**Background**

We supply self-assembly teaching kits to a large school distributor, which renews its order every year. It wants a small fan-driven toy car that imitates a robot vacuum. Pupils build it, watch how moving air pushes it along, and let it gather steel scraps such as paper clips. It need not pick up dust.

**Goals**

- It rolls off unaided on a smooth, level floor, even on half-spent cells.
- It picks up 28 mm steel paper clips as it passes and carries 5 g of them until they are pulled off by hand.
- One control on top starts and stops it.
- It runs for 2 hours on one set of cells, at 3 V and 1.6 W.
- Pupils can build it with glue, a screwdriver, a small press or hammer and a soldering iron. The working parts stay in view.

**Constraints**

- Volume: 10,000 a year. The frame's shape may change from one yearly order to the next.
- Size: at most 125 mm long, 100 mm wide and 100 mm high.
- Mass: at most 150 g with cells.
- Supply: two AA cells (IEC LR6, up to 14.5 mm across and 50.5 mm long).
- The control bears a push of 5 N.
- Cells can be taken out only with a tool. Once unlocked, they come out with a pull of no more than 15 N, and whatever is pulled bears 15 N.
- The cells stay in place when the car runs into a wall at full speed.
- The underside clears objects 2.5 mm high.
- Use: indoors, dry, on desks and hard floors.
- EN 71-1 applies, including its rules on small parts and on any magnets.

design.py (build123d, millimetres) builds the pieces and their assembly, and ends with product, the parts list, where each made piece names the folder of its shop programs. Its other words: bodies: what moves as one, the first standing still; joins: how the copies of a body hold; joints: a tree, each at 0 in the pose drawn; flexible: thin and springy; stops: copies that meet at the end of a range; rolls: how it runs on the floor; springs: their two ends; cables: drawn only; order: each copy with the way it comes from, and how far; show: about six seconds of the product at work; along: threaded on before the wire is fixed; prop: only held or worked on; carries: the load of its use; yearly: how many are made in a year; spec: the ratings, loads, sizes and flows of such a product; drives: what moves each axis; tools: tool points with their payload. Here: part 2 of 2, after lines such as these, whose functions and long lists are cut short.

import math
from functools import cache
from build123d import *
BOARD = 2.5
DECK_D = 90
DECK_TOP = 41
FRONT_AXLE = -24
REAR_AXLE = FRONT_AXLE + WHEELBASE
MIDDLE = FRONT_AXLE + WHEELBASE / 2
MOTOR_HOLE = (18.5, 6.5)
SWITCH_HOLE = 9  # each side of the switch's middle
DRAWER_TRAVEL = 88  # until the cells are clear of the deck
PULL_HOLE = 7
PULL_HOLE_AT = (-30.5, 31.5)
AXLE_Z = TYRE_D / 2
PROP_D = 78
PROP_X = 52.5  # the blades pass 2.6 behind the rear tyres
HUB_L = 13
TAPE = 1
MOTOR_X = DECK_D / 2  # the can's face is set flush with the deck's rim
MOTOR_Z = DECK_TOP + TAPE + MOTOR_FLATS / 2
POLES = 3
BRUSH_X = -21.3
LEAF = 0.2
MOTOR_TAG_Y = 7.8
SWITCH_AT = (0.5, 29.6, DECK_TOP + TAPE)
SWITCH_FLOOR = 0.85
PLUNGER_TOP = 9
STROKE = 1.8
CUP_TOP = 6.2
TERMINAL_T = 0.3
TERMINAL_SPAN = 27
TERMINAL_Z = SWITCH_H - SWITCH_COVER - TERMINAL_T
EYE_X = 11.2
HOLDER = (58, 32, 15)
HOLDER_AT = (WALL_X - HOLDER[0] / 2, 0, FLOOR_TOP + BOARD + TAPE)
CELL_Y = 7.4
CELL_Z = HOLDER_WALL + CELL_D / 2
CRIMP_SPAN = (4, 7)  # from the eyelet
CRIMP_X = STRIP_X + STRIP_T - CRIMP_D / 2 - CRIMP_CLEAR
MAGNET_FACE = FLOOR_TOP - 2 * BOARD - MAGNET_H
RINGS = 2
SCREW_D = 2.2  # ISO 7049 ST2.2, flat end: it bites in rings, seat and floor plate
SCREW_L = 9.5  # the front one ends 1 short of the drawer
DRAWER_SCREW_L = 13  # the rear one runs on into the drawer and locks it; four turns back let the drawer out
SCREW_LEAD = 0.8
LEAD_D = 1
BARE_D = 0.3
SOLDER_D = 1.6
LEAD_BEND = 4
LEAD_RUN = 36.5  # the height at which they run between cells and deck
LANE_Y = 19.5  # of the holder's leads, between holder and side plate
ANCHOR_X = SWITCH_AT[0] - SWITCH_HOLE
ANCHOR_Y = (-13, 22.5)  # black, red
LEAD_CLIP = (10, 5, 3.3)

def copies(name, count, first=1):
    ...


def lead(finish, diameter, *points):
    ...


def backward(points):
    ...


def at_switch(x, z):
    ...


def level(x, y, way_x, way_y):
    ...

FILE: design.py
def from_motor(side):
    """From a brush's tag, forward, down through the deck and on over the cells."""
    x, y = MOTOR_HOLE
    return [((MOTOR_X + BRUSH_X, side * (MOTOR_TAG_Y + LEAD_D / 2), DECK_TOP + TAPE + LEAD_D / 2), (-1, -side * 0.1, 0.15)),
            ((x - LEAD_D / 8, side * y, DECK_TOP - BOARD / 2), (-0.2, -side * 0.1, -1)), level(x - LEAD_BEND, side * y, -1, 0)]


def from_holder(side):
    """From a tag's crimp, out through the holder's side wall and forward into the lane beside it."""
    x, z, wall = HOLDER_AT[0] + CRIMP_X, HOLDER_AT[2] + CELL_Z, HOLDER[1] / 2
    return [*[((x, side * y, z), (0, side, 0)) for y in (CELL_Y + CRIMP_SPAN[0], wall)], ((x - (LANE_Y - wall), side * LANE_Y, z), (-1, 0, 0))]


def to_clip(side, y):
    """Up the lane, under the lead that crosses it, and through the clip at y toward the far side."""
    entry = y - LEAD_CLIP[1] / 2
    return [((SWITCH_AT[0] + LEAD_BEND, side * LANE_Y, LEAD_RUN - 2 * LEAD_D), (-1, 0, 0.3)), level(ANCHOR_X + LEAD_BEND, entry - LEAD_BEND, -1, 0),
            level(ANCHOR_X, entry, 0, 1), level(ANCHOR_X, entry + LEAD_CLIP[1], 0, 1)]


def across(y):
    """From the motor's red lead at y, over the side plate's nose, to the switch's rear hole."""
    x = SWITCH_AT[0] + LEAD_BEND
    return [level(x, y + 2 * LEAD_BEND, 0, 1), level(x + LEAD_D, SWITCH_AT[1] - 0.75 * LEAD_BEND, 1, 1)]


def to_switch(side):
    """Up through the deck to a terminal's eye."""
    return [(at_switch(side * SWITCH_HOLE, -TAPE - BOARD / 2), (side * 0.15, 0.2, 1)), (at_switch(side * EYE_X, TERMINAL_Z), (side * 0.4, 0, 1))]


def solder(side):
    """The bead on a motor tag."""
    x, y, z = from_motor(side)[0][0]
    return [((x + end * SOLDER_D / 2, y, z), (1, 0, 0)) for end in (-1, 1)]


def hook(side):
    """The lead's bare end, bent through the eye and round the terminal's end."""
    bend = (TERMINAL_SPAN / 2 + BARE_D / 2 - EYE_X) / 2
    return [(at_switch(side * EYE_X, TERMINAL_Z), (0, 0, 1)), (at_switch(side * (EYE_X + bend), TERMINAL_Z + TERMINAL_T + bend), (side, 0, 0)),
            (at_switch(side * (EYE_X + 2 * bend), TERMINAL_Z), (0, 0, -1))]


def wheel_set(axle):
    """One wheel is pressed on the axle, which is passed through both side plates to take the other."""
    near, far = 2 * axle - 1, 2 * axle
    return [
        {"group": f"wheel {near}", "steps": [{"put": [f"Rim-{near}"]}, {"put": [f"Tyre-{near}"], "from": [0, -1, 0], "travel": 15},
                                             {"put": [f"Axle-{axle}"], "from": [0, 1, 0], "travel": 15}]},
        {"put": [f"@wheel {near}"], "from": [0, -1, 0], "travel": 70},
        {"group": f"wheel {far}", "steps": [{"put": [f"Rim-{far}"]}, {"put": [f"Tyre-{far}"], "from": [0, 1, 0], "travel": 15}]},
        {"put": [f"@wheel {far}"], "from": [0, 1, 0], "travel": 15},
    ]


BLUE = "#5a7df5 paint"  # the sheet is painted on one face before it is cut; its back stays bare and its cut edges dark
MOTOR_UNIT = "brushed DC motor FA-130 with side tags, shaft 2 x 9.4, 3 V, 12000 rpm, clockwise from the shaft end"
SWITCH_UNIT = "latching push switch 17 x 11, on-off, 30 V 1.5 A"
HOLDER_UNIT = "battery holder 2 x AA, 58 x 32 x 15, leads, 3 V"
STATOR = ["Motor can-1", "Motor cap-1", "Motor bush-1", "Motor field clip-1", *copies("Motor brush", 2), *copies("Motor field magnet", 2)]
ROTOR = ["Motor shaft-1", "Rotor core-1", "Rotor sleeve-1", "Rotor spacer-1", *copies("Rotor coil", POLES), *copies("Commutator bar", POLES)]
SWITCH_CASE = ["Switch body-1", "Switch cover-1", "Switch spring-1", *copies("Switch terminal", 2)]
BUTTON = ["Switch plunger-1", "Switch ratchet-1", "Switch contact-1"]
HOLDER_PARTS = ["Holder tray-1", "Holder link-1", *copies("Holder eyelet", 4), *copies("Holder tag", 2), *copies("Holder spring", 2)]
HOLDER_PADS = copies("Long pad", 2, 2)
STUCK = [("Long pad-1", "Deck-1"), ("Long pad-1", "Motor can-1"), ("Short pad-1", "Deck-1"), ("Short pad-1", "Switch body-1"),
         *[(tape, other) for tape in HOLDER_PADS for other in ("Drawer-1", "Holder tray-1")], *[(clip, "Deck-1") for clip in copies("Lead clip", 2)]]

product = {
    "name": "Fan-driven scrap collector car",
    "yearly": 10000,
    "pieces": {
        "Deck": {"folder": "deck", "material": "MDF", "finish": BLUE},
        "Side plate": {"folder": "side_plate", "material": "MDF", "finish": BLUE},
        "Floor plate": {"folder": "floor_plate", "material": "MDF", "finish": BLUE},
        "Rear wall": {"folder": "rear_wall", "material": "MDF", "finish": BLUE},
        "Drawer": {"folder": "drawer", "material": "MDF", "finish": "MDF"},
        "Drawer pull": {"folder": "drawer_pull", "material": "MDF", "finish": BLUE},
        "Magnet seat": {"folder": "magnet_seat", "material": "MDF", "finish": "MDF"},
        "Magnet ring": {"folder": "magnet_ring", "material": "MDF", "finish": "MDF"},
        "Magnet cover": {"folder": "magnet_cover", "material": "PET", "finish": "clear"},
        "Axle": {"folder": "axle", "material": "steel C45", "finish": "nickel"},
        "Rim": {"folder": "rim", "material": "PP", "finish": "#cfc6c0 plastic", "inside": "black plastic"},
        "Tyre": {"folder": "tyre", "material": "TPE", "finish": "black rubber"},
        "Propeller": {"folder": "propeller", "material": "PP", "finish": "#22c80a plastic"},
        "Long pad": {"folder": "long_pad", "material": "foam", "finish": "white foam"},
        "Short pad": {"folder": "short_pad", "material": "foam", "finish": "white foam"},
        "Motor can": {"bought": MOTOR_UNIT, "material": "steel", "finish": "zinc steel", "grams": 5.5},
        "Motor cap": {"bought": MOTOR_UNIT, "material": "PA6", "finish": "#e6e2e0 plastic", "grams": 1},
        "Motor bush": {"bought": MOTOR_UNIT, "material": "sintered bronze", "finish": "bronze", "grams": 0.25},
        "Motor brush": {"bought": MOTOR_UNIT, "material": "phosphor bronze", "finish": "copper", "grams": 0.06, "flexible": True},
        "Motor field magnet": {"bought": MOTOR_UNIT, "material": "ferrite", "finish": "dark grey", "grams": 2.3},
        "Motor field clip": {"bought": MOTOR_UNIT, "material": "spring steel", "finish": "steel", "grams": 0.14},
        "Motor shaft": {"bought": MOTOR_UNIT, "material": "steel", "finish": "steel", "grams": 1},
        "Rotor core": {"bought": MOTOR_UNIT, "material": "electrical steel", "finish": "steel", "grams": 4.2},
        "Rotor coil": {"bought": MOTOR_UNIT, "material": "copper", "finish": "copper", "grams": 0.6},
        "Rotor sleeve": {"bought": MOTOR_UNIT, "material": "PA6", "finish": "white plastic", "grams": 0.05},
        "Rotor spacer": {"bought": MOTOR_UNIT, "material": "PA6", "finish": "white plastic", "grams": 0.04},
        "Commutator bar": {"bought": MOTOR_UNIT, "material": "copper", "finish": "copper", "grams": 0.04},
        "Switch body": {"bought": SWITCH_UNIT, "material": "PA6", "finish": "black plastic", "grams": 0.45},
        "Switch cover": {"bought": SWITCH_UNIT, "material": "PA6", "finish": "black plastic", "grams": 0.2},
        "Switch terminal": {"bought": SWITCH_UNIT, "material": "brass", "finish": "tin", "grams": 0.13},
        "Switch plunger": {"bought": SWITCH_UNIT, "material": "PA6", "finish": "black plastic", "grams": 0.07},
        "Switch ratchet": {"bought": SWITCH_UNIT, "material": "acetal", "finish": "white plastic", "grams": 0.04},
        "Switch contact": {"bought": SWITCH_UNIT, "material": "brass", "finish": "brass", "grams": 0.13},
        "Switch spring": {"bought": SWITCH_UNIT, "material": "spring steel", "finish": "steel", "grams": 0.03},
        "Holder tray": {"bought": HOLDER_UNIT, "material": "ABS", "finish": "black plastic", "grams": 6},
        "Holder eyelet": {"bought": HOLDER_UNIT, "material": "brass", "finish": "nickel", "grams": 0.22},
        "Holder link": {"bought": HOLDER_UNIT, "material": "steel", "finish": "nickel", "grams": 0.17},
        "Holder tag": {"bought": HOLDER_UNIT, "material": "brass", "finish": "tin", "grams": 0.07},
        "Holder spring": {"bought": HOLDER_UNIT, "material": "spring steel", "finish": "nickel", "grams": 0.1, "flexible": True},
        "Cell": {"bought": "CELL AA", "grams": 23},
        "Lead clip": {"bought": "self-adhesive wire clip 10 x 5, for a 1 mm lead", "material": "PA6", "finish": "black plastic", "grams": 0.1},
        "Cover screw": {"bought": "pan-head tapping screw ISO 7049 ST2.2 x 9.5 F, flat end", "material": "steel", "finish": "zinc steel", "grams": 0.35,
                        "threads": [{"male": True, "d": SCREW_D, "pitch": -SCREW_LEAD, "from": [0, 0, 0], "to": [0, 0, -SCREW_L]}]},
        "Drawer screw": {"bought": "pan-head tapping screw ISO 7049 ST2.2 x 13 F, flat end", "material": "steel", "finish": "zinc steel", "grams": 0.45,
                         "threads": [{"male": True, "d": SCREW_D, "pitch": -SCREW_LEAD, "from": [0, 0, 0], "to": [0, 0, -DRAWER_SCREW_L]}]},
        "Magnet": {"bought": "ferrite disc magnet 18 x 5", "material": "ferrite", "finish": "dark grey", "grams": 6.2},
        "Paper clip": {"bought": "paper clip 28 mm", "material": "steel", "finish": "nickel", "grams": 0.35, "prop": True},
    },
    "bodies": {
        "chassis": ["Floor plate-1"],
        "rotor": [*ROTOR, "Propeller-1"],
        "front wheels": ["Axle-1", *copies("Rim", 2), *copies("Tyre", 2)],
        "rear wheels": ["Axle-2", *copies("Rim", 2, 3), *copies("Tyre", 2, 3)],
        "button": BUTTON,
    },
    "joins": [
        *[[plate, other, "glue"] for plate in copies("Side plate", 2) for other in ("Floor plate-1", "Rear wall-1", "Deck-1")],
        *[["Drawer pull-1", other, "glue"] for other in ("Drawer-1", "Holder tray-1")],
        *[["Drawer-1", plate, "snap"] for plate in copies("Side plate", 2)],
        ["Magnet seat-1", "Floor plate-1", "glue"],
        ["Magnet ring-1", "Magnet seat-1", "glue"],
        ["Magnet ring-2", "Magnet ring-1", "glue"],
        ["Magnet cover-1", "Magnet ring-2", "glue"],
        *[[f"Rim-{k}", f"Axle-{(k + 1) // 2}", "press"] for k in range(1, 5)],
        *[[f"Tyre-{k}", f"Rim-{k}", "snap"] for k in range(1, 5)],  # stretched over the rib
        ["Propeller-1", "Motor shaft-1", "press"],
        *[[*pair, "glue"] for pair in STUCK],  # each pad and clip sticks by its own adhesive
        *[[cell, "Holder tray-1", "snap"] for cell in copies("Cell", 2)],
        *[[clip, "Magnet-1", "magnet"] for clip in copies("Paper clip", 2)],  # held through the cover
    ],
    "joints": [
        {"name": "propeller", "type": "hinge", "on": "chassis", "moves": "rotor", "at": [MOTOR_X, 0, MOTOR_Z], "axis": [-1, 0, 0]},
        {"name": "front axle", "type": "hinge", "on": "chassis", "moves": "front wheels", "at": [FRONT_AXLE, 0, AXLE_Z], "axis": [0, -1, 0]},
        {"name": "rear axle", "type": "hinge", "on": "chassis", "moves": "rear wheels", "at": [REAR_AXLE, 0, AXLE_Z], "axis": [0, -1, 0]},
        # One push latches the contact open, and the next lets it close
        {"name": "button", "type": "slide", "on": "chassis", "moves": "button", "at": list(SWITCH_AT), "axis": [0, 0, -1], "range": [0, STROKE]},
    ],
    "stops": [
        {"joint": "button", "at": 0, "between": ["Switch contact-1", "Switch terminal-1"]},
        {"joint": "button", "at": STROKE, "between": ["Switch contact-1", "Switch body-1"]},
    ],
    "springs": [{"copy": "Switch spring-1", "from": ["chassis", at_switch(0, SWITCH_FLOOR)], "to": ["button", at_switch(0, CUP_TOP - LEAF)]}],
    "drives": [{"joint": "propeller", "by": ["Motor can-1", "Motor shaft-1"], "rated": 0.0007, "peak": 0.0025, "speed": 8500 * 6}],
    "tools": [{"on": "Magnet-1", "at": [MIDDLE, 0, MAGNET_FACE], "payload_kg": 0.005}],
    "carries": [{"on": ["Magnet-1"], "newtons": 0.05}],
    "rolls": {"along": [-1, 0, 0], "wheels": [["front axle", "Tyre-1"], ["rear axle", "Tyre-3"]]},
    # The holder's leads lie straight behind their clips when the drawer is shut, and straight ahead of them when it is out
    # A drop of glue under each deck hole takes the pull off the leads' ends; the drops are left out
    "cables": [
        lead("red pvc", LEAD_D, *from_holder(1), *to_clip(1, ANCHOR_Y[1]), *to_switch(-1)),
        lead("red pvc", LEAD_D, *from_motor(1), *across(MOTOR_HOLE[1]), *to_switch(1)),
        lead("black pvc", LEAD_D, *from_holder(-1), *to_clip(-1, ANCHOR_Y[0]), level(ANCHOR_X + LEAD_BEND, -MOTOR_HOLE[1], 1, 0),
             *backward(from_motor(-1))),
        *[lead("copper", BARE_D, *hook(side)) for side in (-1, 1)],
        *[lead("tin", SOLDER_D, *solder(side)) for side in (-1, 1)],
    ],
    "order": [
        {"put": ["Floor plate-1"]},
        {"put": ["Magnet seat-1"], "from": [0, 0, -1], "travel": 10},
        *[{"put": [name], "from": [0, 0, -1], "travel": 15} for name in (*copies("Magnet ring", RINGS), "Magnet-1", "Magnet cover-1")],
        {"put": ["Cover screw-1"], "from": [0, 0, -1], "travel": 15},
        {"put": ["Side plate-1"], "from": [0, -1, 0], "travel": 15},
        {"put": ["Rear wall-1"], "from": [0, 1, 0], "travel": 50},
        {"put": ["Side plate-2"], "from": [0, 1, 0], "travel": 15},
        *[step for axle in (1, 2) for step in wheel_set(axle)],
        {"group": "deck", "steps": [{"put": ["Deck-1"]}, {"put": copies("Lead clip", 2), "from": [0, 0, -1], "travel": 10}]},
        {"put": ["@deck"], "from": [-1, 0, 0], "travel": 80},
        {"put": ["Long pad-1", "Short pad-1"], "from": [0, 0, 1], "travel": 15},
        {"put": SWITCH_CASE + BUTTON, "from": [0, 0, 1], "travel": 15},
        {"group": "fan", "steps": [{"put": STATOR + ROTOR}, {"put": ["Propeller-1"], "from": [1, 0, 0], "travel": 15}]},
        {"put": ["@fan"], "from": [0, 0, 1], "travel": 50},
        {"group": "supply", "steps": [{"put": ["Drawer-1"]}, {"put": ["Drawer pull-1"], "from": [0, 0, 1], "travel": 10},
                                      {"put": HOLDER_PADS, "from": [0, 0, 1], "travel": 25}, {"put": HOLDER_PARTS, "from": [0, 0, 1], "travel": 25},
                                      {"put": copies("Cell", 2), "from": [0, 0, 1], "travel": 20}]},
        {"put": ["@supply"], "from": [-1, 0, 0], "travel": DRAWER_TRAVEL},  # until the holder meets the rear wall; for new cells it is pulled out again
        {"put": ["Drawer screw-1"], "from": [0, 0, -1], "travel": 15},  # started with the cover screw, and driven home now
        {"put": copies("Paper clip", 2), "from": [0, 0, -1], "travel": 10},
    ],
    "show": [
        {"move": {"button": STROKE}, "seconds": 0.5},
        {"move": {"button": 0, "propeller": 360}, "seconds": 0.6},
        {"move": {"propeller": 3960, "roll": 240}, "seconds": 3.6, "steady": True},
        {"move": {"button": STROKE, "propeller": 4200}, "seconds": 0.6},
        {"move": {"button": 0, "propeller": 4320}, "seconds": 0.7},
    ],
    "spec": {
        "grams": 130,
        "size": [PROP_X + HUB_L + DECK_D / 2, DECK_D, MOTOR_Z + PROP_D / 2],
        "volts": 3,
        "watts": 1.6,
        "run_hours": 2,
        "loads": [{"on": "Switch plunger-1", "newtons": 5, "way": [0, 0, -1], "at": at_switch(0, PLUNGER_TOP)},
                  {"on": "Drawer pull-1", "newtons": 15, "way": [-1, 0, 0], "at": [PULL_HOLE_AT[0] - PULL_HOLE / 2, 0, PULL_HOLE_AT[1]]}],
    },
}
